**Background**

Spraying contractors and farm co-operatives treat small, wet or terraced fields that a tractor cannot enter. They need a battery-powered four-rotor spraying drone that one operator carries to the field in a pickup, fills, flies and repairs. They buy through dealers and expect spare parts for years.

**Goals**

- Carry 10 litres of liquid, and spray one fill within one battery charge.
- Cover a 4 m swath from 1.5 m above the crop.
- Fly 0.16 h per charge on a 44.4 V supply, at 3500 W in hover with the rotors near 3000 rpm.
- Lift off with full thrust of at least twice the weight.
- Pack for the road, and change batteries, without tools.

**Constraints**

- Take-off mass: 25 kg at most, the limit of the operators' licence class.
- Packed size: 850 × 700 × 950 mm high, the free space in the pickup.
- Spray tips: 110° flat fans of ISO size 015 under 11/16-16 caps, which growers already stock. Liquid pressure up to 3.5 bar.
- Filling: a 40 mm hose must enter the filler.
- Landing: 3 g on level ground with a full tank.
- Environment: pesticide mist, dust, rinsing with water, 45 °C.
- Volume: 120 a year.
- Cost: 4,500 dollars to build, with at most 30,000 dollars of tooling.
- Maker: a light-aircraft and farm-equipment firm with general machining, sheet metal, welding, composites, plastics moulding and printing. Regional suppliers provide castings, forgings, extrusions, rubber, circuit boards and coatings.

The designer's answer:

### What the air and the ground ask

I budget 15 kg dry plus 10 kg of liquid. My tally of the pieces comes to about 16.2 kg. Leads and boom hoses add about 0.5 kg: 1.1 m at 160 g/m, 5.2 m at 39 g/m and 0.12 kg of thin ones. That makes 16.7 kg dry, still to be weighed, so I size for 26.7 kg, or 65.5 N a rotor in hover. Full thrust is 140 N a rotor.

Landing at 3 g puts 26.7 × 9.81 × 3 / 4 ≈ 200 N on each leg, if the weight sits central.

### Rotors and motors

Low hover speed and power call for large discs. A 787 mm propeller on a 1300 mm motor diagonal leaves 132 mm between neighbouring tips.

- **Hover:** ideal power is 65.5^1.5 / √(2 × 1.225 × 0.4865) = 486 W a rotor. At 65 % rotor efficiency that is 747 W, or 2.3 N m at 3100 rpm. The motor gives 2.5 N m lasting.
- **Full thrust:** the same sum gives 4.95 N m at 4500 rpm, against 5 N m peak. There is almost no margin.
- **Voltage:** 100 rpm a volt gives only 4440 rpm unloaded at 44.4 V. The full 140 N is there at best on fresh packs.

Two 12 × 24 × 6 mm bearings carry each shaft. Thrust passes through the lower bearing, a sleeve, the upper bearing's outer ring and a bore circlip. A wave washer takes up the end play.

### Where liquid, batteries and nozzles go

| Choice | Taken | Alternative, and why it loses |
|---|---|---|
| Tank | Between the legs, under the frame | On top: a leak runs into the electronics |
| Nozzles | Four on a cross boom, at 475 and 937 mm from the middle | Under the rotors: only two positions across the track, and hoses through the arm hinges |
| Arm fold | 135°, along the frame's sides | 90°: motors stand 482 mm from the middle, over 1 m packed |
| Boom fold | Upward | Backward: a 700 mm wing reaches past the packed depth |
| Structure | Carbon arm tubes and main plates, the rest aluminium | All aluminium: costs less, but weighs about 0.55 kg more |

The mass limit decides the last row, at more cost. Those tubes and plates would weigh 1.3 kg in aluminium and weigh about 0.74 kg in carbon, which alone does not cure the overweight. To reach 25 kg, another 1.7 kg must come out of all the milled and turned aluminium pieces, whose strength has to be worked out anew. That is two fifths of the 4.2 kg or so that they weigh, so they may well not spare it: would the buyer then accept 8.3 litres?

### An arm that folds but does not work loose

Full thrust bends the hinge by 140 N × 0.342 m = 48 N m. A side latch would clamp only one edge, so I use a union nut. An M46 × 1.5 sleeve screws onto the fork and draws the tongue's shoulder in until the end faces butt. Six turns free it, and it then slides back on the tongue. The 5 mm spring pin guides folding, and its grip holds the folded arm in place.

Hand torque of 10 N m gives 10 / (0.15 × 0.046) = 1.4 kN. With a 22 mm lever this holds 31 N m before the faces tip. Hover needs 22 N m. Above 31 N m the sleeve itself carries the rest and the faces open, which needs a fatigue test; if the sleeve backs off, it must get a catch.

The root stub, 38.1 × 1 mm, sees 65 N m at the arm root's mouth: 62 MPa. The outer tube, 34.9 × 0.9 mm, sees 54 MPa at its screw holes. Carbon laid mostly lengthwise bears several times that, but the tubes' glued ends need a load test. The collar that marks the heading is glued on too, as a set screw would dent the 1 mm wall.

### Blades that swing

Each 75 g blade pulls 0.075 × 471² × 0.17 = 2.8 kN at 4500 rpm. A flanged steel bush of 10 mm carries this in double shear between hub and hub plate. The M5 bolt holds the stack together and sets the friction, so blades fold by hand.

### Landing gear and tank

Legs splay 20° to a 544 mm skid track. At the tank rail's hole, 200 N × 122 mm = 24 N m on 169 mm³ gives 144 MPa, against 240 MPa yield. This ignores help from the cross ties.

The tank's wall is not pierced to hang it. Four moulded pockets rest on tabs at the rails, and two bearers hold it down and carry the battery tray. A spout brings the filler out beyond the frame. Its strainer narrows to 47 mm inside.

### Pieces, materials and processes

Most tooling money goes to pieces used many times, and to shapes that nothing else makes well.

| Family | Material | Process, and what it asks |
|---|---|---|
| Main plates | Carbon laminate | Pressed flat and routed, the standoffs' holes reamed; standoffs glued, as clinching would crack it; outer plies of glass keep carbon off aluminium |
| Pump plate | 6061-T6 | Laser; flat |
| Battery tray | 5052-H32 | Laser, two bent lips |
| Legs, rails, boom | 6061-T6 | Drawn tube, sawn and drilled |
| Arm tubes | Carbon | Wrapped on a mandrel, ground outside, drilled; hoop plies against splitting, and glass inside and out |
| Skids; hub plates | 7075-T6 | Sawn tube; laser, then reamed |
| Arm roots, mounts, lids, leg sockets | 6061-T6 | Milled |
| Hinge halves, lock sleeves | 6061-T6 | Turned, milled, anodised |
| Motor shafts | 420 stainless | Turned, hardened, ground |
| Blades (960 a year), tee halves (2880) | PA6-GF30 | Injection moulded; draft and parting edges |
| Boom hangers (720) | PA12 | Powder printed, no tool |
| Tank | HDPE | Rotationally moulded |
| Necks; caps | HDPE; PP | Turned |
| Canopy | ASA | Vacuum formed and trimmed |
| Bay walls, seals | Foam | Die cut |

### Current, signals and hoses

Two bought 22.2 V, 16 Ah packs in series hold 710 Wh. A loop key joins them and isolates the aircraft. Full thrust draws 4 × 55 = 220 A for seconds; the plugs bear 300 A peak.

Plus and minus rise 18 mm apart. At the compass, 0.13 m from their nearest point, 80 A leaves about 2×10⁻⁷ × 80 × 0.018 / 0.13² = 17 µT. A lone lead would give 123 µT. Even 17 µT is much of the Earth's horizontal 20 to 40 µT and can swing the heading: the controller must correct it from the measured current, or the mast must grow.

The speed controllers' leads run inside the arms with slack for the fold. A braided sleeve covers them at the hinge. Liquid runs from sump through filter and flow meter to a bought diaphragm pump on the right front leg, then to both wings.

### Building and servicing it

1. Build the motors and arms on the bench.
2. Bolt up the right skid with its legs and rails, and add the pump. Join the centre boom and the left side, then hang the filter line.
3. Slide in the tank and clamp it with tabs and bearers. Fit the tray and hoses.
4. Fit electronics and arms to the lower plate, and screw this deck to the leg sockets.
5. Close with upper plate, canopy and antenna. Add wings, propellers and batteries.

Straps release the batteries. Wing screws free the boom. The canopy needs four screws, and the antenna must come off first.

### Check against the brief

| Target | Verdict |
|---|---|
| 10 litres | Tank: about 11 litres to the neck by estimate; to be tested. In flight: missed, as 25 kg allows only 8.3 |
| One fill per charge, 3.5 bar | Pump rated 3.5 bar. If its flow falls evenly from 5 l/min to none there, the tips take 2 l/min at 2.1 bar: 5 min. To be tested |
| 4 m swath | Fans span 1.87 + 2 × 1.5 × tan 55° = 6.2 m; evenness to be tested |
| 0.16 h, 3500 W, 3000 rpm | 4 × 747 / 0.85 = 3.5 kW; 80 % of 710 Wh lasts 0.16 h, at about 3100 rpm. To be tested |
| Thrust twice weight at lift-off | 560 / 262 = 2.1 on fresh packs, if sag and winding loss leave 45 of their 50.4 V: to be worked out, then tested |
| 25 kg | Missed: about 26.7 kg. Until weight is saved, fill 8.3 litres |
| Packed size | Met: 757 × 614 × 846 mm, within 850 × 700 × 950 |
| No tools | Sleeves, wing screws and straps work by hand; whether a hand reaches 10 N m on the 51 mm sleeve is to be tested. Hover needs 7; below that the sleeve needs a wider grip |
| Size 015 tips, 11/16-16 caps | Met: 110-015 tips, 11/16-16 threads |
| 40 mm hose | Met: 47 mm |
| 3 g landing | Leg tube holds: 144 MPa against 240, enough for 1.6 times an even share; nylon tees, and the lower plate at the leg sockets, to be worked out and tested |
| Mist, dust, rinsing, 45 °C | Board varnished, speed controllers potted; sealing, and controller, motor and battery temperature, to be tested |
| Cost | Not costed: 4,500 dollars to build and 30,000 of tooling both need quotes at 120 a year before release. Stock tube, laser-cut plates and few moulds serve it; the many milled pieces, and the carbon needed to save weight, work against it |
| Spares for years | Not shown: supply of the bought motors, packs and electronics to be agreed |

Known weak spots:

- One failed motor brings a four-rotor aircraft down. The flight controller must therefore be set to hold it below 7 m/s and 10 m above the take-off point, and inside a fence that the operator draws 30 m clear of people. On terraces it takes off from the lowest one. A fall from 10 m takes 1.4 s and carries 10 m; the other 20 m are for braking, wind and a tumble under power, and are to be tested before release.
- No fuse guards the motor supply, because one that blew in flight would drop the aircraft. A short could start a fire, so I order the packs with protection that cuts off a short, yet carries the 220 A of full thrust. Both must be shown by test before release.
- Blade flutter is estimated near 5700 rpm and needs a spin test.
- The inner nozzles stand 949 mm apart, the others 462 mm.
- Fan tips clear the ground by 45 mm, and one hose by about 27 mm, so it needs a clear landing spot. The buyer has yet to say whether fields offer one; if not, hose and boom must sit higher.
- Landing on one skid would overload the legs: at 3 g, twice the load gives 288 MPa. The brief asks for 3 g on level ground only; to bear it on a slope or when tilted, the legs need a thicker tube.

The model does not yet include one change that the 25 kg limit requires before release: its milled and turned pieces are not yet lightened.

design.py (build123d, millimetres) builds the pieces and their assembly, and ends with product, the parts list, where each made piece names the folder of its shop programs. Its other words: bodies: what moves as one, the first standing still; joins: how the copies of a body hold; joints: a tree, each at 0 in the pose drawn; stops: copies that meet at the end of a range; cables: drawn only; order: each copy with the way it comes from, and how far; show: about six seconds of the product at work; carries: the load of its use; yearly: how many are made in a year; spec: the ratings, loads, sizes and flows of such a product; drives: what moves each axis; tools: tool points with their payload; balances: it walks, flies, swims or balances; tolerances: datums, sizes and fits that matter, by piece. Part 1 of 3:

FILE: design.py
"""Four-rotor 10 litre spraying drone with folding arms and a folding four-nozzle boom."""
import functools
import math

from build123d import *


# ---------------------------------------------------------------- stock
SHEET, HUB_SHEET = 1.9, 2.28
STUB_D, STUB_WALL = 38.1, 1.0
ARM_D, ARM_WALL = 34.925, 0.9
TUBE_D, TUBE_WALL = 19.05, 0.9  # legs, rails, skids and boom
BOND, LEAD_IN = 0.1, 0.6  # play of a bonded socket, and the chamfer at its mouth
M3_CLOSE, M3_CLEAR, M4_CLEAR, M6_CLEAR = 3.2, 3.4, 4.5, 6.6

# ---------------------------------------------------------------- axes
ROTOR_R, HINGE_R, ARM_Z = 650, 308, 474
ARM_TURNS = (225, 315, 45, 135)  # near left, near right, far right, far left
ROTOR_HANDS = (1, -1, 1, -1)  # 1: anticlockwise from above
ROTOR_TURNS = (-7, -47, -76, 3)
ARM_FOLD = 135  # each arm lies along a side of the frame, inside the raised wings
PARK_TURNS = (0, -45, 0, -45)  # the folded propellers over the boom are turned in, over the canopy
BLADE_PIVOT = 42
BLADE_FOLD = (-106.7, 103.8)  # of an anticlockwise blade
WING_FOLD = 90
WING_RAISED = (13, 0)  # right, left
SIDES = (1, -1)

# ---------------------------------------------------------------- centre frame
SEAT_FROM, SEAT_L, SEAT_W, SEAT_H, SEAT_RING, SEAT_WEB, SEAT_SCREW = 93, 91, 44, 23, 12, 12, 16.5  # the arm root between the plates
SEAT_ZS = (SEAT_RING / 2, SEAT_L - SEAT_RING / 2)
SEAT_FLOOR, SEAT_WAY = 2, 35  # the shoulder that the stub stops on
LOWER_Z, UPPER_Z = ARM_Z - SEAT_H - SHEET, ARM_Z + SEAT_H
LOWER_PLATE = (153.5, 153.5, 196.5)  # half width, half length, reach of the cut corners
UPPER_PLATE, HATCH, DRIVER_HOLE = (148, 148, 189), (112, 92, 84), 9
BAY_WALL, BAY_WALL_AT = (222, 2 * SEAT_H + 1, 6.35), 138.3  # closed-cell foam from arm root to arm root, squeezed between the plates
GROMMET_GROOVE, GROMMET_BORE, GROMMET_OD, GROMMET_LIP, GROMMET_PANEL = 12, 8, 16, 2, 2
GROMMET_HOLE = GROMMET_GROOVE + 0.1
GROMMETS = dict(plus=(-76, -126), minus=(-58, -126), pump=(54, -106), antenna=(36, -126), radio=(48, 126))  # each is closed round its leads with silicone
BOARD, BOARD_T, BOARD_LIFT, BOARD_SCREW = (62, 62, 72), 2.0, 8, (55, 18)
SOCKET_R, SIGNAL_AT = 54, (50, 16)  # motor and throttle sockets, from the middle of the board
BATTERY_PADS, BATTERY_PAD_D, PAD_HOLE = dict(plus=(-9, -52), minus=(9, -52)), 16, 5.6
BATTERY_LEAD, PACK_LEAD = 8, 6.5  # 6 AWG in the aircraft, 8 AWG on the packs
SENSOR, SENSOR_AT, SENSOR_HOLE = (24, 12, 32), (-36, -82), 9  # width, thickness, height of its window
OUTLETS = dict(pump=(42, -12), module=(-42, 12))
THROTTLE_HEADER = (0, 52)
CONTROLLER, CONTROLLER_PAD = (46, 72, 15), 3
MODULE, MODULE_AT = (34, 50, 12), (-24, 104)
RECEIVER, RECEIVER_AT = (26, 46, 12), (22, 104)
XT60, XT60_PIN = (8.2, 15.6, 8), 3.6  # AMASS XT60: body, and half the pitch of its pins
QS8, QS8_PIN, QS8_SOCKET, QS8_SPIGOT = (16, 32, 26), 8, 14, 12  # QS8 battery plug, likewise; lengths of its socket

# ---------------------------------------------------------------- canopy and mast
CANOPY, CANOPY_WALL, CANOPY_DRAFT = (154.5, 154.5, 198), 1.6, 3
CANOPY_POST, CANOPY_SCREW, CANOPY_SCREW_HOLE, CANOPY_WASHER_T, CANOPY_WASHER_SET = 5, (131, 45), 5, 1.5, 1.3
CANOPY_H = UPPER_Z + CANOPY_POST - LOWER_Z
ROOF_FOOT, ROOF_TOP, ROOF_H = (118, 136, 160), (86, 128, 143), 23
NOTCH_W, NOTCH_H = 41, 46
SEAL_OUT, SEAL_IN, SEAL_RADII, SEAL_T = (147, 147, 173), (141, 141, 167), (12, 6), 4.76  # 3/16 inch foam
MAST_Y, MAST_D, MAST_L, MAST_STUD = -112, 7.938, 72, 9
FOOT_H, DISH_H, DISH_HUB, DISH_HUB_D, DISH_BORE, ANTENNA_D, ANTENNA_H = 17, 13, 7, 12, 6, 46, 11

# ---------------------------------------------------------------- arm: z runs outward from the hinge's butt faces, x toward its pin
PIN_X, PIN_D, PIN_L, PIN_WALL = 16, 5, 16, 1  # a spring pin: its grip in the eyes keeps the folded arm where it is put
HINGE_D, HINGE_BORE, BORE_MOUTH, TONGUE_W, TONGUE_PLAY = 44, 22, 1.5, 8, 0.2
KNUCKLE, EAR_X = HINGE_D / 2 - PIN_X, PIN_X - PIN_D
FORK_SLOT = round(KNUCKLE * math.tan(math.radians(ARM_FOLD / 2)), 1)  # its floor is the stop of the folded arm
FORK_COLLAR, FORK_L, FORK_SCREW, FORK_NOTCH = 26, 66, -33, 6
FORK_FLATS, EAR_ROOM = (EAR_X - 3, PIN_L / 2, 3.5), (7.8, TONGUE_W / 2, 2.5)
EAR_ROOM_L, TONGUE_SHOULDER, SOCKET_FLOOR, TONGUE_D, TONGUE_L, TONGUE_SCREW = 14, 16, 22, 39.4, 75, 71
# The lock sleeve is a union nut: it screws onto the fork, and its flange draws the tongue's shoulder in until the butt faces are clamped
LOCK_THREAD, LOCK_PITCH, THREAD_TO, LOCK_RELIEF = 46, 1.5, -15.5, (46.4, 3.15)
LOCK_FROM, LOCK_TO, LOCK_D, LOCK_TRAVEL = -25, 23, 51, 45
LOCK_BORE, FLANGE_BORE = HINGE_D + 0.1, TONGUE_D + 0.2
LOCK_RING, LOCK_GROOVE, LOCK_RING_Z = (39, 1.5), (42, 2), 19.5  # an O-ring in the flange drags on the tongue, so that the sleeve cannot run back
LOCK_FLUTES = (12, 9.525, 1.2, 30)  # number, cutter, depth, length
STUB_FROM, STUB_TO = SEAT_FROM + SEAT_FLOOR, HINGE_R - FORK_COLLAR - 0.3
CLAMP_FROM, CLAMP_TO, CLAMP_XS = -72, -47, (-67, -53)  # from the motor's axis
ARM_FROM, ARM_TO = HINGE_R + SOCKET_FLOOR + 0.3, ROTOR_R + CLAMP_TO - 1
FERRULE_L, FERRULE_BEAD, FERRULE_GROOVE = 67, 22, (8, 16)
TRIM_HOLE = 4.5  # round the pod's cross screw: the motor is set upright, by up to 2 degrees, before its clamp is tightened
COLLAR_R, COLLAR_L, COLLAR_D = 202, 21, 52
SPIGOT_D = STUB_D - 2 * STUB_WALL - BOND

# Turned outlines: outside and inside as (diameter, z), with a chamfer or, if negative, a radius as third number.
FORK = ([(SPIGOT_D, -FORK_L, 0.5), (SPIGOT_D, -FORK_COLLAR), (LOCK_THREAD, -FORK_COLLAR, 1), (LOCK_THREAD, THREAD_TO - 1), (HINGE_D, THREAD_TO), (HINGE_D, KNUCKLE, -KNUCKLE)],
        [(32.4, -FORK_L, 0.5), (32.4, FORK_SCREW - 8), (28, FORK_SCREW - 4), (28, -12), (HINGE_BORE, -6), (HINGE_BORE, KNUCKLE, BORE_MOUTH)])
TONGUE = ([(HINGE_D, -KNUCKLE, -KNUCKLE), (HINGE_D, TONGUE_SHOULDER, 0.3), (TONGUE_D, TONGUE_SHOULDER), (TONGUE_D, TONGUE_L, 1)],
          [(HINGE_BORE, -KNUCKLE, BORE_MOUTH), (HINGE_BORE, 12), (32, 19), (32, SOCKET_FLOOR), (ARM_D + BOND, SOCKET_FLOOR), (ARM_D + BOND, TONGUE_L, 0.5)])
RELIEF_ZS, RING_ZS = (THREAD_TO, THREAD_TO + LOCK_RELIEF[1]), (LOCK_RING_Z - LOCK_GROOVE[1] / 2, LOCK_RING_Z + LOCK_GROOVE[1] / 2)
SLEEVE = ([(LOCK_D, LOCK_FROM, 0.5), (LOCK_D, LOCK_TO, 2)],
          [(LOCK_THREAD, LOCK_FROM), (LOCK_THREAD, THREAD_TO), *[(LOCK_RELIEF[0], z) for z in RELIEF_ZS], (LOCK_BORE, RELIEF_ZS[1], 0.5), (LOCK_BORE, TONGUE_SHOULDER), (FLANGE_BORE, TONGUE_SHOULDER, 0.4),
           (FLANGE_BORE, RING_ZS[0]), *[(LOCK_GROOVE[0], z) for z in RING_ZS], (FLANGE_BORE, RING_ZS[1]), (FLANGE_BORE, LOCK_TO, 0.4)])
FERRULE = ([(42, 0, 1), (42, FERRULE_GROOVE[0]), (40, FERRULE_GROOVE[0]), (40, FERRULE_GROOVE[1]), (42, FERRULE_GROOVE[1]), (42, FERRULE_BEAD, 1), (STUB_D, FERRULE_BEAD), (STUB_D, FERRULE_L, 0.3)],
           [(ARM_D + BOND, 0, 0.4), (ARM_D + BOND, FERRULE_L, 0.3)])
COLLAR = ([(COLLAR_D, 0, 3), (COLLAR_D, COLLAR_L, 3)], [(STUB_D + 0.1, 0, 0.5), (STUB_D + 0.1, COLLAR_L, 0.5)])

# ---------------------------------------------------------------- motor pod: the mount's z from the arm's axis, the motor's z from the mount's top
MOUNT_END, MOUNT_LOW, MOUNT_TOP, MOUNT_WALL, MOUNT_DECK, MOUNT_CORNER = 45, -18, 32, 2, 3, 3
CLAMP_TOP = 26  # the clamp stands lower than the motor's deck
MOUNT_W, CAP_H, CAP_T, CAP_GAP, CAP_SCREW = 54, 23, 10, 0.5, 23
BAY_FROM, BAY_CORNER, CABLE_WAY = CLAMP_TO + 3, 14, 20  # the controller's bay
LID_T, LID_SCREWS = 5, [(x, y) for x in (CLAMP_TO + 4, MOUNT_END - 4) for y in (-CAP_SCREW, CAP_SCREW)]
LID_GROOVE, LID_GROOVE_DEEP, LID_GROOVE_YS = 5.556, 3.4, (-14, -7, 0, 7, 14)  # a 7/32 inch cutter
ESC, LID_DRAIN = (62, 32, 14), -38
MOTOR_D, MOTOR_PCD, PILOT_D, LEAD_X = 88, 44, 28, -33
LEAD_SLEEVE, LEAD_HOLE = (10, 8, 14), 10.2
BASE_T, BASE_VENT, STATOR_Z, STATOR_H, STATOR_D, STATOR_BORE = 7, 15, 13, 20, 80, 32
RING_Z, RING_TOP, RING_BORE, AIR_GAP, SLOTS, POLES = 9, 38, 84, 0.5, 24, 28
BEARING_BORE, BEARING_D, BEARING_W, BEARING_ZS = 12, 24, 6, (1, 24.5)  # 6901
CLIP_Z, BELL_FLOOR, HUB_Z, BELL_VENT, BELL_VENT_R = BEARING_ZS[1] + BEARING_W, 39, 54, 15, 30
SHAFT_HEAD_D, SHAFT_HEAD_H = 16, 4
SHAFT_CLIP, BORE_CLIP = (11.5, 1.1), (25.2, 1.3)  # grooves to DIN 471 and DIN 472
BASE = ([(PILOT_D - 0.05, -2, 0.4), (PILOT_D - 0.05, 0), (52, 0), (86, 5), (86, BASE_T, 0.3), (36, BASE_T), (36, STATOR_Z), (STATOR_BORE - 0.05, STATOR_Z), (STATOR_BORE - 0.05, 34, 0.5)],
        [(21, -2), (21, BEARING_ZS[0]), (BEARING_D, BEARING_ZS[0]), (BEARING_D, CLIP_Z), (BORE_CLIP[0], CLIP_Z), (BORE_CLIP[0], CLIP_Z + BORE_CLIP[1]), (BEARING_D, CLIP_Z + BORE_CLIP[1]), (BEARING_D, 34, 0.4)])
BELL = ([(RING_BORE - 0.05, RING_TOP - 3, 0.3), (RING_BORE - 0.05, RING_TOP), (MOTOR_D, RING_TOP), (MOTOR_D, 40), (MOTOR_D - 2, 41), (36, 44), (36, HUB_Z, 0.5)],
        [(81, RING_TOP - 3), (81, BELL_FLOOR), (BEARING_BORE, BELL_FLOOR), (BEARING_BORE, HUB_Z, 0.5)])
SHAFT_PRESS, JOURNAL = 0.03, BEARING_BORE - 0.01  # pressed in the bell, a slip fit (g5) in the bearings
SHAFT_STEP = [(JOURNAL, BELL_FLOOR - 2), (BEARING_BORE + SHAFT_PRESS, BELL_FLOOR - 1)]
GROOVE_ZS = (BEARING_ZS[0] - 1, BEARING_ZS[0] - 1 + SHAFT_CLIP[1])
WAVE_WASHER, WAVE_H = (18, 12.2, 0.2), 0.8  # 1.4 high when free: it takes up the end play and preloads both bearings with 25 N
SHAFT = ([(JOURNAL, -1.6, 0.4), (JOURNAL, GROOVE_ZS[0]), *[(SHAFT_CLIP[0], z) for z in GROOVE_ZS], (JOURNAL, GROOVE_ZS[1]), *SHAFT_STEP,
          (BEARING_BORE + SHAFT_PRESS, HUB_Z), (SHAFT_HEAD_D - 0.05, HUB_Z), (SHAFT_HEAD_D - 0.05, HUB_Z + SHAFT_HEAD_H, 0.5)], [])
BEARING_SLEEVE_L, SHAFT_SPACER_L = BEARING_ZS[1] - BEARING_ZS[0] - BEARING_W, BELL_FLOOR - WAVE_H - CLIP_Z
BEARING_SLEEVE = ([(23.9, 0, 0.3), (23.9, BEARING_SLEEVE_L, 0.3)], [(21, 0), (21, BEARING_SLEEVE_L)])
SHAFT_SPACER = ([(15.5, 0, 0.3), (15.5, 2), (WAVE_WASHER[0], 3), (WAVE_WASHER[0], SHAFT_SPACER_L, 0.3)], [(12.1, 0), (12.1, SHAFT_SPACER_L)])

# ---------------------------------------------------------------- propeller
HUB_W, HUB_ARM, HUB_BLOCK, HUB_SCREW, HUB_END = 26, 4.4, 20, 13, 12
ROOT_D, ROOT_BOSS, ROOT_T, ROOT_WEB, ROOT_RIM, WASHER_T = 40, 17, 9, 5.5, 4.5, 2
ROOT_HALF = [(ROOT_D - 0.2, ROOT_RIM / 2), (ROOT_BOSS + 0.4, ROOT_WEB / 2, -1), (ROOT_BOSS, ROOT_T / 2)]  # a boss for the bush, and a web that runs into the neck
ROOT = ([*[(d, -z, *edge) for d, z, *edge in ROOT_HALF[::-1]], (ROOT_D, 0), *ROOT_HALF], [])
HUB_H = HUB_ARM + ROOT_T + 2 * WASHER_T
BLADE_Z = HUB_Z + HUB_ARM + WASHER_T + ROOT_T / 2
PIVOT_D, BUSH_BORE, BUSH_FLANGE = 10, 5.1, (14, 1)  # the bush sits in reamed holes of hub and plate, and carries the blade's 2.8 kN at 4500 rpm
BUSH_D, BUSH_L = PIVOT_D - 0.06, HUB_H + HUB_SHEET - 0.4  # short of the stack, so that the locknut sets the blade's friction
BUSH = ([(BUSH_D, -BUSH_L, 0.4), (BUSH_D, 0), (BUSH_FLANGE[0], 0), (*BUSH_FLANGE, 0.3)], [(BUSH_BORE, -BUSH_L), (BUSH_BORE, BUSH_FLANGE[1])])
NUT_WASHER = (15, 5.3, 2)  # DIN 7349 M5
BLADE_LAND, BLADE_STATIONS = 0.8, 22
# Blades are weighed and fitted as pairs that match within 0.1 g, and each rotor is balanced with its pair.
BLADE_ROWS = [  # from the pivot; leading edge, trailing edge, thickness, pitch angle
    (6, 18.5, -18.5, 6, 0), (22, 18.5, -20, 6.1, 1), (48, 17.5, -28, 6.2, 15), (82, 17, -40, 6.2, 20), (130, 17, -38, 5.5, 15),
    (200, 15, -30, 4.2, 11), (270, 12, -22, 2.8, 8.5), (325, 9, -15, 1.9, 7.5), (351.5, 3, -10, 1.6, 7)]

# ---------------------------------------------------------------- landing gear
SKID_X, SKID_Z, SKID_L, PAD_D, PAD_BORE, PAD_L = 272, 16, 534, 32, 18.5, 171
LEG_Y, SPLAY = 72, 20
LEG_REACH = (LOWER_Z - SKID_Z) / math.cos(math.radians(SPLAY))  # along the leg, from the skid to the plate
BUTT = 10  # a branch tube ends this far from the axis of the tube that it meets
CUP_D, CUP_FLOOR, CUP_MOUTH, CUP_FLANGE, CUP_BOLT, CUP_EAR, CUP_EAR_R = 25, -12, -42, -18, -28, 18, 6
LEG_L = LEG_REACH + CUP_FLOOR - BUTT
TEE_R, TEE_RUN, TEE_BRANCH, TEE_GAP, TEE_EAR, TEE_EAR_T, TEE_DRAFT = 12.5, 22, 32, 0.4, 17, 4.4, 3
TEE_PEG_D, TEE_PEG_H = 3.2, 1.8  # it enters a hole in the tube that runs through
BRANCH_PEG_D, BRANCH_PEG_AT, PEG_PLAY = 5, 22, 0.2  # and this one keeps the branch tube from pulling out
RAIL_L = 2 * (LEG_Y - BUTT)
HALF_H, HALF_T, HALF_GAP, HALF_BOLT, HALF_END = 11.5, 10, 0.4, 14, 4  # the two-piece clamps of tank and pump

# ---------------------------------------------------------------- tank
TANK_WALL, TANK_ROUND, TANK_TOP, TANK_BOTTOM = 2.5, 12, 362, 164
TANK_FRONT = [(106, 350), (138, 240), (62, 185), (30, 176)]  # half of the outline seen from the filler, before rounding
TANK_SIDE = [(-138, 350), (-143, 240), (-141, 193), (-112, 182), (-8, 176), (52, 176), (138, 234), (138, 350)]
SPOUT_Y, SPOUT_TOP, SPOUT_BACK = -262, 322, -110
SPOUT_ROWS = [(219, 52, -170, 14), (300, 44, SPOUT_Y - 44, 43), (SPOUT_TOP, 44, SPOUT_Y - 44, 43)]  # z, half width, front, corner radius
FILL_HOLE, SUMP_Y, SUMP_HOLE = 70, 22, 44
KEEL, KEEL_AT, KEEL_ROUND = (122, 80, 40), (0, -112, 172), 8  # the step under the spout
BEARER_Y, BEARER_W, BEARER_T = 33, 12.7, 9.525
BEARER_Z = TANK_TOP
TANK_RAIL_Z = BEARER_Z - HALF_H
TANK_RAIL_X = SKID_X - (TANK_RAIL_Z - SKID_Z) * math.tan(math.radians(SPLAY))
BEARER_HALF = round(TANK_RAIL_X + HALF_BOLT + HALF_END)
# The tank's wall is not pierced to hang it: it rests on four tabs by pockets in its sides, and the bearers hold it down.
POCKET_X, POCKET_W, POCKET_FLOOR, POCKET_DRAFT, POCKET_ROUND = 94, 20, 326, 6, 3
TAB_TIP, TAB_TIP_T = POCKET_X + POCKET_ROUND + 1, 4
TRAY, TRAY_SCREW_X, STRAP_Y, STRAP_W = (180, 195), 83, 13, 25  # inside its lips
TRAY_LIP, TRAY_BEND = 7, 2  # the lips stop the packs fore and aft
BATTERY, BATTERY_PAD = (76, 190, 63), (76, 1.5)  # 6S 16 Ah pack; the width and thickness of its pad, which lines floor and lips
TRAY_Z = BEARER_Z + BEARER_T
FILL_THREAD, SUMP_THREAD, CAP_PITCH, GASKET_T, GASKET_SET = 76, 50, 2, 2, 1.6
NECK_TOP, STRAINER_SEAT, SUMP_END, SUMP_SEAT, CAP_RELIEF = 37, 35, -26, -44, 4.15
FILL_NECK = ([(FILL_HOLE - 0.6, -3, 0.5), (FILL_HOLE - 0.6, 0), (78, 0), (78, 18), (73, 18), (73, 22), (FILL_THREAD, 22), (FILL_THREAD, NECK_TOP, 1)],
             [(63, -3), (63, STRAINER_SEAT), (67, STRAINER_SEAT), (67, NECK_TOP)])
FILL_CAP_FLOOR, FILL_CAP_TOP, VENT_THREAD, VENT_PITCH = NECK_TOP + GASKET_SET, 43, 12, 1.5
FILL_CAP_D, SUMP_CAP_D, SUMP_CAP_BACK = 87, 60, -32
FILL_CAP = ([(FILL_CAP_D, 20, 0.5), (FILL_CAP_D, FILL_CAP_TOP, 1.5)],
            [(FILL_THREAD, 20), (FILL_THREAD, FILL_CAP_FLOOR - CAP_RELIEF), (76.6, FILL_CAP_FLOOR - CAP_RELIEF), (76.6, FILL_CAP_FLOOR), (VENT_THREAD, FILL_CAP_FLOOR), (VENT_THREAD, FILL_CAP_TOP)])
SUMP_NECK = ([(SUMP_THREAD, SUMP_END, 1), (SUMP_THREAD, -12), (47, -12), (47, -8), (56, -8), (56, 0), (SUMP_HOLE - 0.6, 0), (SUMP_HOLE - 0.6, 3, 0.5)], [(38, SUMP_END), (38, 3)])
SUMP_CAP_FLOOR, PORT_THREAD, PORT_PITCH = SUMP_END - GASKET_SET, 13.16, 1.337  # G1/4
SUMP_CAP = ([(22, SUMP_SEAT, 0.5), (22, SUMP_CAP_BACK), (SUMP_CAP_D, SUMP_CAP_BACK, 1.5), (SUMP_CAP_D, -11, 0.5)],
            [(PORT_THREAD, SUMP_SEAT), (PORT_THREAD, SUMP_CAP_FLOOR), (50.6, SUMP_CAP_FLOOR), (50.6, SUMP_CAP_FLOOR + CAP_RELIEF), (SUMP_THREAD, SUMP_CAP_FLOOR + CAP_RELIEF), (SUMP_THREAD, -11)])
FILL_GASKET, SUMP_GASKET = (75, 64), (49, 38)
FILL_FLUTES, SUMP_FLUTES = (20, 9.525, 1.5, 15), (14, 9.525, 1.5, 14)  # number, cutter, depth, length

# ---------------------------------------------------------------- boom and plumbing
BOOM_Y, BOOM_Z = -22, 146
BOOM_RAIL_X = SKID_X - (BOOM_Z - SKID_Z) * math.tan(math.radians(SPLAY))
BLOCK, BLOCK_FROM, BLOCK_FLOOR, BLOCK_BOLT, WING_PIVOT, CLEVIS_FROM, CLEVIS_W, PIVOT_HOLE = 24, -34, -13, -24, 53, 14, 10.05, 6.2
CHEEK_Y, CHEEK_SLIT = 8, 3.175  # the thin cheek, slit from the floor, that the wing screw presses on the tongue
FRICTION_WASHER = (16, 6.4, 1)
BOOM_HALF = BOOM_RAIL_X + BLOCK_FLOOR - 0.3
WING_L, WING_TONGUE, WING_NOSE, WING_SHOULDER, WING_COLLAR, WING_SCREW_AT, WING_SPIGOT = 682, 8, 9, 12.1, 15, 32, 45
WING_ROOT = ([(2 * WING_NOSE, -WING_NOSE, 0.01 - WING_NOSE), (2 * WING_NOSE, WING_SHOULDER), (19, WING_SHOULDER), (19, WING_COLLAR), (TUBE_D - 2 * TUBE_WALL - BOND, WING_COLLAR), (TUBE_D - 2 * TUBE_WALL - BOND, WING_SPIGOT, 0.5)], [])
WING_FROM = WING_COLLAR + 0.2
NOZZLE_XS = (197, 659)  # from the wing's pivot; both wings alike
HANGER_D, HANGER_W, HANGER_BOLT, HANGER_CHEEKS, HANGER_SLIT, LUG_T = 28, 22, -17.5, (-7, 2), (-3.5, -2), 4
LINE_Z = -27.5  # the hose line, under the boom
BARB_L, NOZZLE_END, NOZZLE_THREAD, NOZZLE_PITCH, VALVE_Z, VALVE_DROOP = 56, -86, 17.46, 1.59, -52, 28  # 11/16-16 nozzle thread
FILTER_X, FILTER_PORT, METER_X, METER_PORT, ELBOW_X, ELBOW_PORT, PUSH_IN = 118, 26, 177, 22, 240, 20, 11
HOSE_TEE, HOSE_TEE_TILT, HOSE_TEE_RUN, HOSE_TEE_INLET = (153, BOOM_Y, 47), 13, 26, 20
SUCTION, PRESSURE, BRANCH = (10, 7), (8, 5), (6, 4)  # polyurethane hose, outside and bore
OUTLET_TURN, OUTLET_DROP, OUTLET_REACH, OUTLET_INSERT = -25, 16.5, 27, 21
PUMP_S, PUMP_W, PUMP_FRONT, PUMP_HEAD, PUMP_BACK, PUMP_PORT_Y, PUMP_PORT, PUMP_FOOT = 232, 52, -53, -13, 70, -33, 38, (26, 15)
PUMP_PLATE, PUMP_CLAMP_S = (68, 84), 36
MAIN_PLUGS_AT, LINK_PLUG_AT = ((-14, -134, 389), (26, -134, 407)), (-79, -166, 313)  # their mouths: for the right pack, the left pack, and the loop key

MAST_FOOT = ([(16, 0, 0.3), (16, FOOT_H, 1.5)], [(6, 0), (6, FOOT_H)])
MAST = ([(6, -MAST_STUD, 0.6), (6, -2), (4.6, -2), (4.6, 0), (MAST_D, 0), (MAST_D, MAST_L), (DISH_BORE - 0.05, MAST_L), (DISH_BORE - 0.05, MAST_L + DISH_H - 1, 0.4)], [])
DISH = ([(DISH_HUB_D, 0, 0.3), (DISH_HUB_D, DISH_HUB), (34, DISH_H - 2), (34, DISH_H)], [(DISH_BORE, 0), (DISH_BORE, DISH_H)])

UP, DOWN = (Align.CENTER, Align.CENTER, Align.MIN), (Align.CENTER, Align.CENTER, Align.MAX)
CUT = Mode.SUBTRACT


# ================================================================ sketches
def half_section(profile):
    """The closed half section (radius, z, edge break) of a turned outline."""
    outside, inside = profile
    inside = inside or [(0, outside[0][1]), (0, outside[-1][1])]
    return [(p[0] / 2, p[1], p[2] if len(p) > 2 else 0) for p in outside + inside[::-1]]


def turned(profile):
    corners = half_section(profile)
    with BuildSketch(Plane.XZ) as section:
        Polygon(*[c[:2] for c in corners], align=None)
        for r, z, size in corners:
            if size:
                corner = section.vertices().sort_by_distance((r, z, 0))[0]
                chamfer(corner, size) if size > 0 else fillet(corner, -size)
    return section.sketch


def octagon_corners(size):
    """A rectangle whose corners are cut square to the arms."""
    x, y, reach = size
    a, b = reach * math.sqrt(2) - x, reach * math.sqrt(2) - y
    return (x, -a), (x, a), (b, y), (-b, y), (-x, a), (-x, -a), (-b, -y), (b, -y)


def octagon(size, radius, z=0):
    with BuildSketch(Plane.XY.offset(z)) as outline:
        Polygon(*octagon_corners(size), align=None)
        if radius:
            fillet(outline.vertices(), radius)
    return outline.sketch


def ring(outside, bore, plane=Plane.XY):
    with BuildSketch(plane) as section:
        Circle(outside / 2)
        Circle(bore / 2, mode=CUT)
    return section.sketch


def on_arm(turn, r, side=0):
    """The plan position at radius r along an arm, and so far to its left."""
    c, s = math.cos(math.radians(turn)), math.sin(math.radians(turn))
    return r * c - side * s, r * s + side * c


def corners(x, y):
    return [(sx * x, sy * y) for sx in SIDES for sy in SIDES]


def flute_centres(d, flutes):
    """Where the cutter stands for each flute of a grip."""
    count, cutter, deep, _ = flutes
    return [on_arm(360 * k / count, (d + cutter) / 2 - deep) for k in range(count)]


def facing(origin, way):
    return Location(Plane(origin, z_dir=way))


SEAT_HOLES = [on_arm(turn, SEAT_FROM + z, side * SEAT_SCREW) for turn in ARM_TURNS for z in SEAT_ZS for side in SIDES]
TRAY_HOLES = corners(TRAY_SCREW_X, BEARER_Y)
CUP_X = SKID_X - LEG_REACH * math.sin(math.radians(SPLAY))
CUP_HOLES = corners(CUP_X, LEG_Y) + corners(CUP_X + CUP_EAR, LEG_Y)
MOTOR_HOLES = [on_arm(turn, MOTOR_PCD / 2) for turn in ARM_TURNS]
BASE_VENTS = [on_arm(60 * k, LEAD_X) for k in range(6)]
BELL_VENTS = [on_arm(60 * k + 30, BELL_VENT_R) for k in range(6)]
M3_POST_D, M4_POST_D = 4.2, 7.1  # holes of the standoffs, which are glued in: clinching would crack the carbon
M3_TAP_DEEP, M4_TAP_DEEP = 8, 7.5


# ================================================================ centre frame
def make_lower_plate():
    with BuildPart() as plate:
        extrude(octagon(LOWER_PLATE, 8), SHEET)
        for places, d in ((SEAT_HOLES + CUP_HOLES, M4_CLEAR), (corners(*BOARD_SCREW), M3_POST_D), (GROMMETS.values(), GROMMET_HOLE)):
            with Locations(*places):
                Hole(d / 2)
    return plate.part


def make_upper_plate():
    with BuildPart() as plate:
        extrude(octagon(UPPER_PLATE, 8), SHEET)
        extrude(octagon(HATCH, 4), SHEET, mode=CUT)
        for places, d in ((SEAT_HOLES, M4_CLEAR), (corners(*CANOPY_SCREW), M4_POST_D), ([(0, MAST_Y)], M6_CLEAR), (CUP_HOLES, DRIVER_HOLE)):
            with Locations(*places):
                Hole(d / 2)
    return plate.part


def make_arm_root():  # the stub lies along z, the plates above and below in y
    with BuildPart() as root:
        with BuildSketch(Plane.YZ):
            Rectangle(2 * SEAT_H, SEAT_L, align=(Align.CENTER, Align.MIN))
            with Locations(*[(side * (SEAT_WEB + SEAT_H), SEAT_L / 2) for side in SIDES]):
                RectangleRounded(2 * SEAT_H, SEAT_L - 2 * SEAT_RING, 10, mode=CUT)
        extrude(amount=SEAT_W / 2, both=True)
        Hole(SEAT_WAY / 2)
        with Locations((0, 0, SEAT_L)):
            CounterSinkHole((STUB_D + BOND) / 2, (STUB_D + BOND) / 2 + LEAD_IN, SEAT_L - SEAT_FLOOR, 90)
        with Locations(*[facing((x, y, z), (0, y, 0)) for x, y in corners(SEAT_SCREW, SEAT_H) for z in SEAT_ZS]):
            Hole(4 / 2, M4_TAP_DEEP)
            Hole(3.3 / 2, M4_TAP_DEEP + 1.5)
        with Locations(facing((SEAT_W / 2, 0, SEAT_L / 2), (1, 0, 0))):  # a cross screw clocks the stub while its bond sets
            Hole(3 / 2, 5)
    return root.part


def make_bay_wall():
    with BuildPart() as wall:
        Box(*BAY_WALL, align=UP)
    return wall.part


def make_distribution_board():
    with BuildPart() as board:
        extrude(octagon(BOARD, 3), BOARD_T)
        with Locations(*corners(*BOARD_SCREW)):
            Hole(3.2 / 2)
        for places, d in (([on_arm(turn, SOCKET_R, side * XT60_PIN) for turn in ARM_TURNS for side in SIDES], 4.5), (BATTERY_PADS.values(), PAD_HOLE)):
            with Locations(*places):
                Hole(d / 2)
    return board.part


@functools.cache
def canopy_form(skin=0, skirt=0):
    """The room under the canopy, grown by skin and carried on below its rim by skirt."""
    grown = skin + skirt * math.tan(math.radians(CANOPY_DRAFT))
    slopes = [math.atan2(foot - top, ROOF_H) for foot, top in zip(ROOF_FOOT, ROOF_TOP)]
    shoulder = Plane.XY.offset(CANOPY_H + skin)
    with BuildPart() as roof:
        extrude(octagon([v + skin * (1 - math.sin(a)) / math.cos(a) for v, a in zip(ROOF_FOOT, slopes)], 0, CANOPY_H + skin), ROOF_H)
        for slope, along_x in zip(slopes[::-1], (0.71, 0, 1)):
            draft(roof.faces().filter_by(lambda f: abs(f.normal_at().Z) < 0.01 and round(abs(f.normal_at().X), 2) == along_x), shoulder, math.degrees(slope))
        fillet(roof.edges() - roof.edges().filter_by(Plane.XY), 16 + skin)
        fillet(roof.edges().group_by(Axis.Z)[-1], 5 + skin)
    with BuildPart() as form:
        extrude(octagon([v + grown for v in CANOPY], 8 + grown, -skirt), skirt + CANOPY_H + skin, taper=CANOPY_DRAFT)
        fillet(form.edges().group_by(Axis.Z)[-1], 3 + skin)
        add(roof.part)
        fillet(form.faces().filter_by(Plane.XY).sort_by(Axis.Z)[1].inner_wires()[0].edges(), 4 - skin)
    return form.part


def make_canopy():
    with BuildPart() as canopy:
        add(canopy_form(CANOPY_WALL))
        add(canopy_form(skirt=1), mode=CUT)
        with PolarLocations(CANOPY[2], 4, 45):
            Box(40, NOTCH_W, 2 * NOTCH_H, mode=CUT)
        with Locations(*corners(*CANOPY_SCREW)):
            Hole(CANOPY_SCREW_HOLE / 2)
        with Locations((0, MAST_Y)):
            Hole(GROMMET_HOLE / 2)
    return canopy.part


def make_canopy_seal():
    with BuildPart() as seal:
        extrude(octagon(SEAL_OUT, SEAL_RADII[0]), SEAL_T)
        extrude(octagon(SEAL_IN, SEAL_RADII[1]), SEAL_T, mode=CUT)
    return seal.part


def make_mast_foot():
    with BuildPart() as foot:
        revolve(turned(MAST_FOOT))
    return foot.part


def make_mast():
    with BuildPart() as mast:
        revolve(turned(MAST))
    return mast.part


def make_antenna_dish():
    with BuildPart() as dish:
        revolve(turned(DISH))
        with Locations(facing((0, DISH_HUB_D / 2, DISH_HUB / 2), (0, 1, 0))):  # its set screw aims the compass
            Hole(3 / 2, DISH_HUB_D / 2)
    return dish.part


# ================================================================ arms
STUB_HOLES = [(SEAT_FROM + SEAT_L / 2 - STUB_FROM, (1, 0)), *[(HINGE_R + FORK_SCREW - STUB_FROM, (0, side)) for side in SIDES]]  # along the tube, and the way out
ARM_HOLES = [*[(HINGE_R + TONGUE_SCREW - ARM_FROM, side, M3_CLOSE) for side in SIDES], (ROTOR_R + CLAMP_XS[0] - ARM_FROM, -1, TRIM_HOLE)]  # 1 on top
FERRULE_HOLE = ROTOR_R + CLAMP_XS[0] - (ARM_TO - FERRULE_L)


def make_root_stub():
    with BuildPart() as stub:
        extrude(ring(STUB_D, STUB_D - 2 * STUB_WALL), STUB_TO - STUB_FROM)
        with Locations(*[facing((x * STUB_D / 2, y * STUB_D / 2, z), (x, y, 0)) for z, (x, y) in STUB_HOLES]):
            Hole(M3_CLOSE / 2, 4)
    return stub.part


def make_arm_tube():
    with BuildPart() as tube:
        extrude(ring(ARM_D, ARM_D - 2 * ARM_WALL), ARM_TO - ARM_FROM)
        for z, side, d in ARM_HOLES:
            with Locations(facing((0, side * ARM_D / 2, z), (0, side, 0))):
                Hole(d / 2, 4)
    return tube.part


def knuckle_notches(x, y, corner):
    """Two notches, on both sides of the knuckle, whose inner corners lie at x and y."""
    with BuildSketch() as notches:
        with Locations(*[(x + 8, side * (y + 9)) for side in SIDES]):
            RectangleRounded(16, 18, corner)
    return notches.sketch


def make_hinge_fork():
    with BuildPart() as fork:
        revolve(turned(FORK))
        with Locations((EAR_X, 0, 0)):  # the butt face
            Box(HINGE_D, 2 * HINGE_D, HINGE_D, align=(Align.MAX, Align.CENTER, Align.MIN), mode=CUT)
        with Locations((0, 0, -FORK_SLOT)):
            Box(HINGE_D, TONGUE_W + TONGUE_PLAY, HINGE_D, align=(Align.MIN, Align.CENTER, Align.MIN), mode=CUT)
        extrude(Plane.XY.offset(-FORK_NOTCH) * knuckle_notches(*FORK_FLATS), HINGE_D, mode=CUT)  # flats for the pin's drill
        with Locations(facing((PIN_X, 0, 0), (0, 1, 0))):
            Hole(PIN_D / 2)
        with Locations(facing((0, 0, FORK_SCREW), (0, 1, 0))):
            Hole(3 / 2)
    return fork.part


def make_hinge_tongue():
    with BuildPart() as tongue:
        revolve(turned(TONGUE))
        with BuildSketch():  # the butt face
            Rectangle(2 * HINGE_D, 2 * HINGE_D)
            Rectangle(HINGE_D, TONGUE_W, align=(Align.MIN, Align.CENTER), mode=CUT)
        extrude(amount=-HINGE_D, mode=CUT)
        extrude(knuckle_notches(*EAR_ROOM), EAR_ROOM_L, mode=CUT)  # room for the fork's ears
        with Locations(facing((PIN_X, 0, 0), (0, 1, 0))):
            Hole(PIN_D / 2)
        with Locations(facing((0, 0, TONGUE_SCREW), (0, 1, 0))):
            Hole(3 / 2)
    return tongue.part


def make_lock_sleeve():
    with BuildPart() as sleeve:
        revolve(turned(SLEEVE))
        with Locations(*[(x, y, LOCK_TO) for x, y in flute_centres(LOCK_D, LOCK_FLUTES)]):
            Hole(LOCK_FLUTES[1] / 2, LOCK_FLUTES[3])
    return sleeve.part


def make_arm_ferrule():
    with BuildPart() as ferrule:
        revolve(turned(FERRULE))
        with Locations(facing((0, -STUB_D / 2, FERRULE_HOLE), (0, -1, 0))):
            Hole(TRIM_HOLE / 2, 4)
    return ferrule.part


def make_heading_collar():
    with BuildPart() as collar:
        revolve(turned(COLLAR))
    return collar.part


# ================================================================ motor pod
CLAMP_HOLES = [(x, side * CAP_SCREW) for x in CLAMP_XS for side in SIDES]


def controller_bay():
    with BuildSketch(Plane.XY.offset(MOUNT_LOW)) as bay:
        with Locations(((BAY_FROM + MOUNT_END - MOUNT_WALL) / 2, 0)):
            RectangleRounded(MOUNT_END - MOUNT_WALL - BAY_FROM, MOUNT_W - 2 * MOUNT_WALL, BAY_CORNER)
    return bay.sketch


def make_motor_mount():
    with BuildPart() as mount:
        with BuildSketch(Plane.XY.offset(MOUNT_LOW)):
            with Locations(((CLAMP_FROM + MOUNT_END) / 2, 0)):
                RectangleRounded(MOUNT_END - CLAMP_FROM, MOUNT_W, MOUNT_CORNER)
        extrude(amount=MOUNT_TOP - MOUNT_LOW)
        with Locations((CLAMP_TO, 0, CAP_GAP)):  # the step that the clamp caps fill
            Box(MOUNT_W, MOUNT_W, MOUNT_W, align=(Align.MAX, Align.CENTER, Align.MAX), mode=CUT)
        with Locations((CLAMP_TO, 0, CLAMP_TOP)):
            Box(MOUNT_W, MOUNT_W, MOUNT_W, align=(Align.MAX, Align.CENTER, Align.MIN), mode=CUT)
        extrude(controller_bay(), MOUNT_TOP - MOUNT_DECK - MOUNT_LOW, mode=CUT)
        with Locations(facing((CLAMP_FROM, 0, 0), (-1, 0, 0))):
            Hole(STUB_D / 2, CLAMP_TO - CLAMP_FROM)
            Hole(CABLE_WAY / 2, BAY_FROM - CLAMP_FROM + 2)
        for places, d in (([(0, 0)], PILOT_D), (MOTOR_HOLES, M4_CLEAR), ([(LEAD_X, 0)], LEAD_HOLE)):
            with Locations(*[(x, y, MOUNT_TOP) for x, y in places]):
                Hole(d / 2, MOUNT_DECK)
        with Locations(*[facing((x, y, z), (0, 0, -1)) for places, z in ((CLAMP_HOLES, CAP_GAP), (LID_SCREWS, MOUNT_LOW)) for x, y in places]):
            Hole(3 / 2, M3_TAP_DEEP)
            Hole(2.5 / 2, M3_TAP_DEEP + 1.5)
    return mount.part


def half_clamp(tube, width, high, gap):
    """Half of a tube clamp: the tube lies along z, the half stands toward +y."""
    with BuildSketch() as outline:
        with Locations((0, (high + gap) / 2)):
            Rectangle(width, high - gap)
        Circle(tube / 2, mode=CUT)
    return outline.sketch


def make_clamp_cap():
    with BuildPart() as cap:
        extrude(half_clamp(STUB_D, MOUNT_W, CAP_H, CAP_GAP), CAP_T / 2, both=True)
        with Locations(*[facing((side * CAP_SCREW, CAP_H, 0), (0, 1, 0)) for side in SIDES]):
            Hole(M3_CLEAR / 2)
        with Locations(facing((0, CAP_H, 0), (0, 1, 0))):  # a cross screw keeps the tube from turning
            Hole(3 / 2)
    return cap.part


def make_controller_lid():
    with BuildPart() as lid:
        with BuildSketch():
            with Locations(((CLAMP_TO + MOUNT_END) / 2, 0)):
                RectangleRounded(MOUNT_END - CLAMP_TO, MOUNT_W, MOUNT_CORNER)
        extrude(amount=-LID_T)
        with Locations(*[(0, y, -LID_T) for y in LID_GROOVE_YS]):  # cooling fins
            Box(2 * MOUNT_W, LID_GROOVE, LID_GROOVE_DEEP, align=UP, mode=CUT)
        with Locations(*LID_SCREWS):
            Hole(M3_CLEAR / 2)
        with Locations((LID_DRAIN, 0)):
            Hole(M3_CLEAR / 2)
    return lid.part


def make_motor_base():
    with BuildPart() as base:
        revolve(turned(BASE))
        with Locations(*MOTOR_HOLES):
            Hole(4 / 2)
        with Locations(*BASE_VENTS):
            Hole(BASE_VENT / 2)
    return base.part


def make_motor_bell():
    with BuildPart() as bell:
        revolve(turned(BELL))
        with Locations((HUB_SCREW, 0), (-HUB_SCREW, 0)):
            Hole(4 / 2)
        with Locations(*BELL_VENTS):
            Hole(BELL_VENT / 2)
    return bell.part


def make_motor_shaft():
    with BuildPart() as shaft:
        revolve(turned(SHAFT))
    return shaft.part


def make_bearing_sleeve():
    with BuildPart() as sleeve:
        revolve(turned(BEARING_SLEEVE))
    return sleeve.part


def make_shaft_spacer():
    with BuildPart() as spacer:
        revolve(turned(SHAFT_SPACER))
    return spacer.part


# ================================================================ propeller
def hub_plan():
    waist = HUB_BLOCK + 4
    with BuildSketch() as outline:
        with BuildLine():
            Polyline((BLADE_PIVOT, HUB_END), (waist, HUB_W / 2), (-waist, HUB_W / 2), (-BLADE_PIVOT, HUB_END))
            ThreePointArc((BLADE_PIVOT, HUB_END), (BLADE_PIVOT + HUB_END, 0), (BLADE_PIVOT, -HUB_END))
            ThreePointArc((-BLADE_PIVOT, HUB_END), (-BLADE_PIVOT - HUB_END, 0), (-BLADE_PIVOT, -HUB_END))
            Polyline((BLADE_PIVOT, -HUB_END), (waist, -HUB_W / 2), (-waist, -HUB_W / 2), (-BLADE_PIVOT, -HUB_END))
        make_face()
    return outline.sketch


def make_propeller_hub():
    with BuildPart() as hub:
        extrude(hub_plan(), HUB_ARM, dir=(0, 0, 1))
        with BuildSketch():
            RectangleRounded(2 * HUB_BLOCK, HUB_W, 2)
        extrude(amount=HUB_H)
        for places, d in (([(0, 0)], SHAFT_HEAD_D), ([(s * HUB_SCREW, 0) for s in SIDES], M4_CLEAR), ([(s * BLADE_PIVOT, 0) for s in SIDES], PIVOT_D)):
            with Locations(*places):
                Hole(d / 2)
    return hub.part


def make_hub_plate():
    with BuildPart() as plate:
        extrude(hub_plan(), HUB_SHEET, dir=(0, 0, 1))
        for x, d in ((HUB_SCREW, M4_CLEAR), (BLADE_PIVOT, PIVOT_D)):
            with Locations((x, 0), (-x, 0)):
                Hole(d / 2)
    return plate.part


def make_blade_bush():
    with BuildPart() as bush:
        revolve(turned(BUSH))
    return bush.part


def blade_stations():
    """The blade's rows at even steps, on curves that never overshoot them."""
    rows = BLADE_ROWS
    rates = [[(v - u) / (b[0] - a[0]) for u, v in zip(a, b)] for a, b in zip(rows, rows[1:])]
    slopes = [rates[0], *([2 * p * q / (p + q) if p * q > 0 else 0 for p, q in zip(a, b)] for a, b in zip(rates, rates[1:])), rates[-1]]
    stations = []
    for i in range(BLADE_STATIONS):
        x = rows[0][0] + (rows[-1][0] - rows[0][0]) * i / (BLADE_STATIONS - 1)
        k = max(j for j in range(len(rows) - 1) if rows[j][0] <= x)
        h = rows[k + 1][0] - rows[k][0]
        t = (x - rows[k][0]) / h
        stations.append([(1 + 2 * t) * (1 - t) ** 2 * a + t * (1 - t) ** 2 * h * p + t * t * (3 - 2 * t) * b + t * t * (t - 1) * h * q
                         for a, b, p, q in zip(rows[k], rows[k + 1], slopes[k], slopes[k + 1])])
    return stations


def aerofoil(x, lead, trail, thick, pitch, hand):
    """One section: both edges end in an upright land, so that the mould parts along them."""
    chord, oval, wing = (0, 0.05, 0.15, 0.3, 0.5, 0.75, 1), (0, 0.55, 0.85, 0.98, 1, 0.88, 0), (0, 0.5, 0.85, 1, 0.88, 0.52, 0)
    out = min(max((x - BLADE_ROWS[1][0]) / 50, 0), 1)  # an even oval at the root, cambered further out
    swell, above = [a + (b - a) * out for a, b in zip(oval, wing)], 0.5 + 0.35 * out
    skin = lambda share, side: [(hand * (y := lead + (trail - lead) * s), y * math.tan(math.radians(pitch)) + side * (BLADE_LAND / 2 + share * (thick - BLADE_LAND) * f)) for s, f in zip(chord, swell)]
    back, face = ([Vector(x, y, z) for y, z in skin(*half)] for half in ((above, 1), (1 - above, -1)))
    steps = [math.sqrt(s) for s in chord]
    return Face(Wire([Edge.make_spline(back, parameters=steps), Edge.make_line(back[-1], face[-1]), Edge.make_spline(face, parameters=steps), Edge.make_line(face[0], back[0])]))


@functools.cache
def make_blade(hand):
    with BuildPart() as blade:
        loft([aerofoil(*station, hand) for station in blade_stations()])
        revolve(turned(ROOT))
        Hole((PIVOT_D + 0.2) / 2)
    return blade.part


def make_blade_ccw():
    return make_blade(1)


def make_blade_cw():
    return make_blade(-1)


# ================================================================ landing gear
LEG_BOLT = LEG_REACH + CUP_BOLT - BUTT
RAIL_HEIGHTS = [(z - SKID_Z) / math.cos(math.radians(SPLAY)) for z in (BOOM_Z, TANK_RAIL_Z)]  # along the leg
PLATE_WAY = (math.sin(math.radians(SPLAY)), 0, math.cos(math.radians(SPLAY)))  # upward, as a leg sees it


CUP_SCREWS = [(0, 0, 0), (CUP_EAR * PLATE_WAY[2], 0, -CUP_EAR * PLATE_WAY[0])]  # both stand clear of the arm root above


def cup_flange():
    ear = round(CUP_SCREWS[1][0])
    lean = math.asin((CUP_D / 2 - CUP_EAR_R) / ear)
    c, s = math.cos(lean), math.sin(lean)
    with BuildSketch(Plane.XY.offset(CUP_FLANGE)) as outline:
        Circle(CUP_D / 2)
        with Locations((ear, 0)):
            Circle(CUP_EAR_R)
        flank = [(CUP_D / 2 * s, -CUP_D / 2 * c), (ear + CUP_EAR_R * s, -CUP_EAR_R * c)]
        Polygon(*flank, *[(x, -y) for x, y in flank[::-1]], align=None)
    return outline.sketch


def make_leg_socket():
    with BuildPart() as socket:
        extrude(cup_flange(), -2 * CUP_FLANGE)
        with Locations((0, 0, CUP_FLANGE)):
            Cylinder(CUP_D / 2, CUP_FLANGE - CUP_MOUTH, align=DOWN)
        split(bisect_by=Plane((0, 0, 0), z_dir=PLATE_WAY), keep=Keep.BOTTOM)
        with Locations(facing((0, 0, CUP_MOUTH), (0, 0, -1))):
            CounterSinkHole((TUBE_D + BOND) / 2, (TUBE_D + BOND) / 2 + LEAD_IN, CUP_FLOOR - CUP_MOUTH, 90)
        with Locations(facing((0, 0, CUP_BOLT), (1, 0, 0))):
            Hole(M3_CLEAR / 2)
        with Locations(*[facing(at, PLATE_WAY) for at in CUP_SCREWS]):
            Hole(4 / 2, M4_TAP_DEEP)
            Hole(3.3 / 2, M4_TAP_DEEP + 1.5)
    return socket.part


def cross_holes(zs, d=M3_CLEAR, along=(1, 0, 0)):
    return [(z, d, along) for z in zs]


PEG_AT, PEG_HOLE = BRANCH_PEG_AT - BUTT, BRANCH_PEG_D + PEG_PLAY  # from the end of a branch tube
RAIL_PEGS = cross_holes((PEG_AT, RAIL_L - PEG_AT), PEG_HOLE)
TUBES = {  # length, and the holes that go right through
    "leg": (LEG_L, cross_holes([PEG_AT], PEG_HOLE) + cross_holes([*[s - BUTT for s in RAIL_HEIGHTS], LEG_BOLT])),
    "skid": (SKID_L, cross_holes(SKID_L / 2 + side * LEG_Y for side in SIDES)),
    "tank_rail": (RAIL_L, RAIL_PEGS),
    "boom_rail": (RAIL_L, RAIL_PEGS + cross_holes((RAIL_L / 2 + side * BOOM_Y for side in SIDES), along=(PLATE_WAY[0], -PLATE_WAY[2], 0))),  # it fits either side
    "centre_boom": (2 * BOOM_HALF, cross_holes(BOOM_HALF + side * (BOOM_RAIL_X + BLOCK_BOLT) for side in SIDES)),
    "wing_tube": (WING_L, cross_holes([WING_SCREW_AT - WING_FROM]))}


def make_tube(name):
    length, holes = TUBES[name]
    with BuildPart() as tube:
        extrude(ring(TUBE_D, TUBE_D - 2 * TUBE_WALL), length)
        for z, d, along in holes:
            with Locations(facing((0, 0, z), along)):
                Hole(d / 2)
    return tube.part

def tee_envelope():
    """The outside of half a tee: the run lies along x, the branch along y."""
    with BuildPart() as tee:
        Cylinder(TEE_R, 3 * TEE_RUN, rotation=(0, 90, 0))
        Cylinder(TEE_R - 0.1, 2 * TEE_BRANCH, rotation=(-90, 0, 0), align=UP)
        with BuildSketch(Plane.XY.offset(TEE_GAP)) as ears:
            Rectangle(2 * TEE_RUN + 1, TEE_RUN + 0.5, align=(Align.CENTER, Align.MIN))
            fillet(ears.vertices().group_by(Axis.Y)[-1], TEE_RUN + 0.5 - TEE_EAR)
        extrude(amount=TEE_EAR_T, taper=TEE_DRAFT)
        with BuildSketch(Plane.XY.offset(TEE_GAP)):
            with Locations((0, TEE_BRANCH)):
                Rectangle(2 * TEE_RUN, 2 * TEE_BRANCH, align=(Align.CENTER, Align.MAX))
        extrude(amount=2 * TEE_R, taper=TEE_DRAFT, mode=Mode.INTERSECT)
    return tee.part


def make_tee_half():
    with BuildPart() as tee:
        add(tee_envelope())
        Cylinder(TUBE_D / 2, 3 * TEE_RUN, rotation=(0, 90, 0), mode=CUT)
        Cylinder(TUBE_D / 2, 2 * TEE_BRANCH, rotation=(-90, 0, 0), align=UP, mode=CUT)
        with Locations((TEE_EAR, TEE_EAR), (-TEE_EAR, TEE_EAR)):
            Hole(M3_CLEAR / 2)
        for y, d in ((0, TEE_PEG_D), (BRANCH_PEG_AT, BRANCH_PEG_D)):
            with Locations((0, y, TUBE_D / 2 - TEE_PEG_H)):
                Cylinder(d / 2, TEE_PEG_H + 1, align=UP)
    return tee.part


def make_tube_clamp():
    with BuildPart() as clamp:
        extrude(half_clamp(TUBE_D, 2 * (HALF_BOLT + HALF_END), HALF_H, HALF_GAP), HALF_T / 2, both=True)
        with Locations(*[facing((side * HALF_BOLT, HALF_H, 0), (0, 1, 0)) for side in SIDES]):
            Hole(M3_CLEAR / 2)
    return clamp.part


def make_skid_pad():
    with BuildPart() as pad:
        extrude(ring(PAD_D, PAD_BORE), PAD_L)
    return pad.part


# ================================================================ tank
def ledge(x):
    """The height of a tab's top, and of its pocket's roof, so far from the middle."""
    return TANK_RAIL_Z - HALF_GAP - (TANK_RAIL_X - HALF_BOLT - HALF_END - x) * math.tan(math.radians(POCKET_DRAFT))


def tank_pocket(inset):
    """It opens toward +x with draft all round, and its floor runs out at 45 degrees."""
    draft = math.radians(POCKET_DRAFT)
    wall = inset / math.cos(draft)
    with BuildPart() as pocket:
        for x in (POCKET_X - inset, TANK_RAIL_X):
            roof, floor = ledge(x) + wall, POCKET_FLOOR - (x - POCKET_X) - inset * math.sqrt(2)
            with BuildSketch(Plane.YZ.offset(x)):
                with Locations((0, (roof + floor) / 2)):
                    Rectangle(POCKET_W + 2 * (x - POCKET_X) * math.tan(draft) + 2 * wall, roof - floor)
        loft(ruled=True)
        fillet(pocket.edges() - pocket.faces().sort_by(Axis.X)[-1].edges(), POCKET_ROUND + inset)
    return pocket.part


@functools.cache
def tank_body(inset=0):
    """The tank's skin, or with inset the room inside it."""
    (z0, _, y0, _), (z1, _, y1, _) = SPOUT_ROWS[:2]
    slope = (y0 - y1) / (z1 - z0)
    knee = inset * (math.hypot(1, slope) - 1) / slope  # where the spout's slope meets its upright wall, inside
    moves = [(inset, inset * (math.hypot(1, slope) - slope)), (knee, inset), (-inset, inset)]
    with BuildPart() as spout:
        for (z, half, front, corner), (dz, dy) in zip(SPOUT_ROWS, moves):
            with BuildSketch(Plane.XY.offset(z + dz)) as row:
                with Locations((0, SPOUT_BACK)):
                    Rectangle(2 * (half - inset), SPOUT_BACK - front - dy, align=(Align.CENTER, Align.MAX))
                fillet(row.vertices().group_by(Axis.Y)[0], corner - inset)
        loft(ruled=True)
        fillet(spout.edges().group_by(Axis.Z)[-1].sort_by(Axis.Y)[:-1], TANK_WALL + 1 - inset)
    with BuildPart() as keel:
        with Locations(Vector(KEEL_AT) + Vector(0, 0, KEEL[2] / 2)):
            Box(*[v - 2 * inset for v in KEEL])
        fillet(keel.edges(), KEEL_ROUND - inset)
    with BuildPart() as body:
        with BuildSketch(Plane.XZ):
            Polygon(*TANK_FRONT[::-1], *[(-x, z) for x, z in TANK_FRONT], align=None)
        extrude(amount=200, both=True)
        with BuildSketch(Plane.YZ):
            Polygon(*TANK_SIDE, align=None)
        extrude(amount=200, both=True, mode=Mode.INTERSECT)
        offset(amount=TANK_ROUND - inset, kind=Kind.ARC)
        add(spout.part)
        on_front_wall = lambda box: -157 < box.min.Y and box.max.Y < -146 and max(-box.min.X, box.max.X) < SPOUT_ROWS[0][1] + 1 and box.max.Z < SPOUT_TOP + 1
        fillet(body.edges().filter_by(lambda e: on_front_wall(e.bounding_box())), 2 + inset)
        add(keel.part)
        add([Rot(0, 0, turn) * Pos(0, side * BEARER_Y) * tank_pocket(inset) for turn in (0, 180) for side in SIDES], mode=CUT)
        fillet(body.edges(Select.NEW), POCKET_ROUND - inset)
    return body.part


def make_tank():
    with BuildPart() as tank:
        add(tank_body())
        add(tank_body(TANK_WALL), mode=CUT)
        with Locations((0, SPOUT_Y, SPOUT_TOP)):
            Hole(FILL_HOLE / 2, TANK_WALL + 1)
        with Locations(facing((0, SUMP_Y, TANK_BOTTOM), (0, 0, -1))):
            Hole(SUMP_HOLE / 2, TANK_WALL + 1)
    return tank.part


def make_filler_neck():
    with BuildPart() as neck:
        revolve(turned(FILL_NECK))
    return neck.part


def make_filler_cap():
    with BuildPart() as cap:
        revolve(turned(FILL_CAP))
        with Locations(*[(x, y, FILL_CAP_TOP) for x, y in flute_centres(FILL_CAP_D, FILL_FLUTES)]):
            Hole(FILL_FLUTES[1] / 2, FILL_FLUTES[3])
    return cap.part


def make_sump_neck():
    with BuildPart() as neck:
        revolve(turned(SUMP_NECK))
    return neck.part


def make_sump_cap():
    with BuildPart() as cap:
        revolve(turned(SUMP_CAP))
        with Locations(*[facing((x, y, SUMP_CAP_BACK), (0, 0, -1)) for x, y in flute_centres(SUMP_CAP_D, SUMP_FLUTES)]):
            Hole(SUMP_FLUTES[1] / 2, SUMP_FLUTES[3])
    return cap.part


def make_gasket(size):
    with BuildPart() as gasket:
        extrude(ring(*size), GASKET_T)
    return gasket.part


BEARER_BOLTS = [TANK_RAIL_X + side * HALF_BOLT for side in SIDES]


def make_tank_bearer():  # it lies across both rails: the tank lies under it, the batteries stand on it
    with BuildPart() as bearer:
        Box(2 * BEARER_HALF, BEARER_W, BEARER_T, align=UP)
        for xs, d in ((BEARER_BOLTS, M3_CLEAR), ([TRAY_SCREW_X], 4)):
            with Locations(*[(side * x, 0) for x in xs for side in SIDES]):
                Hole(d / 2)
    return bearer.part
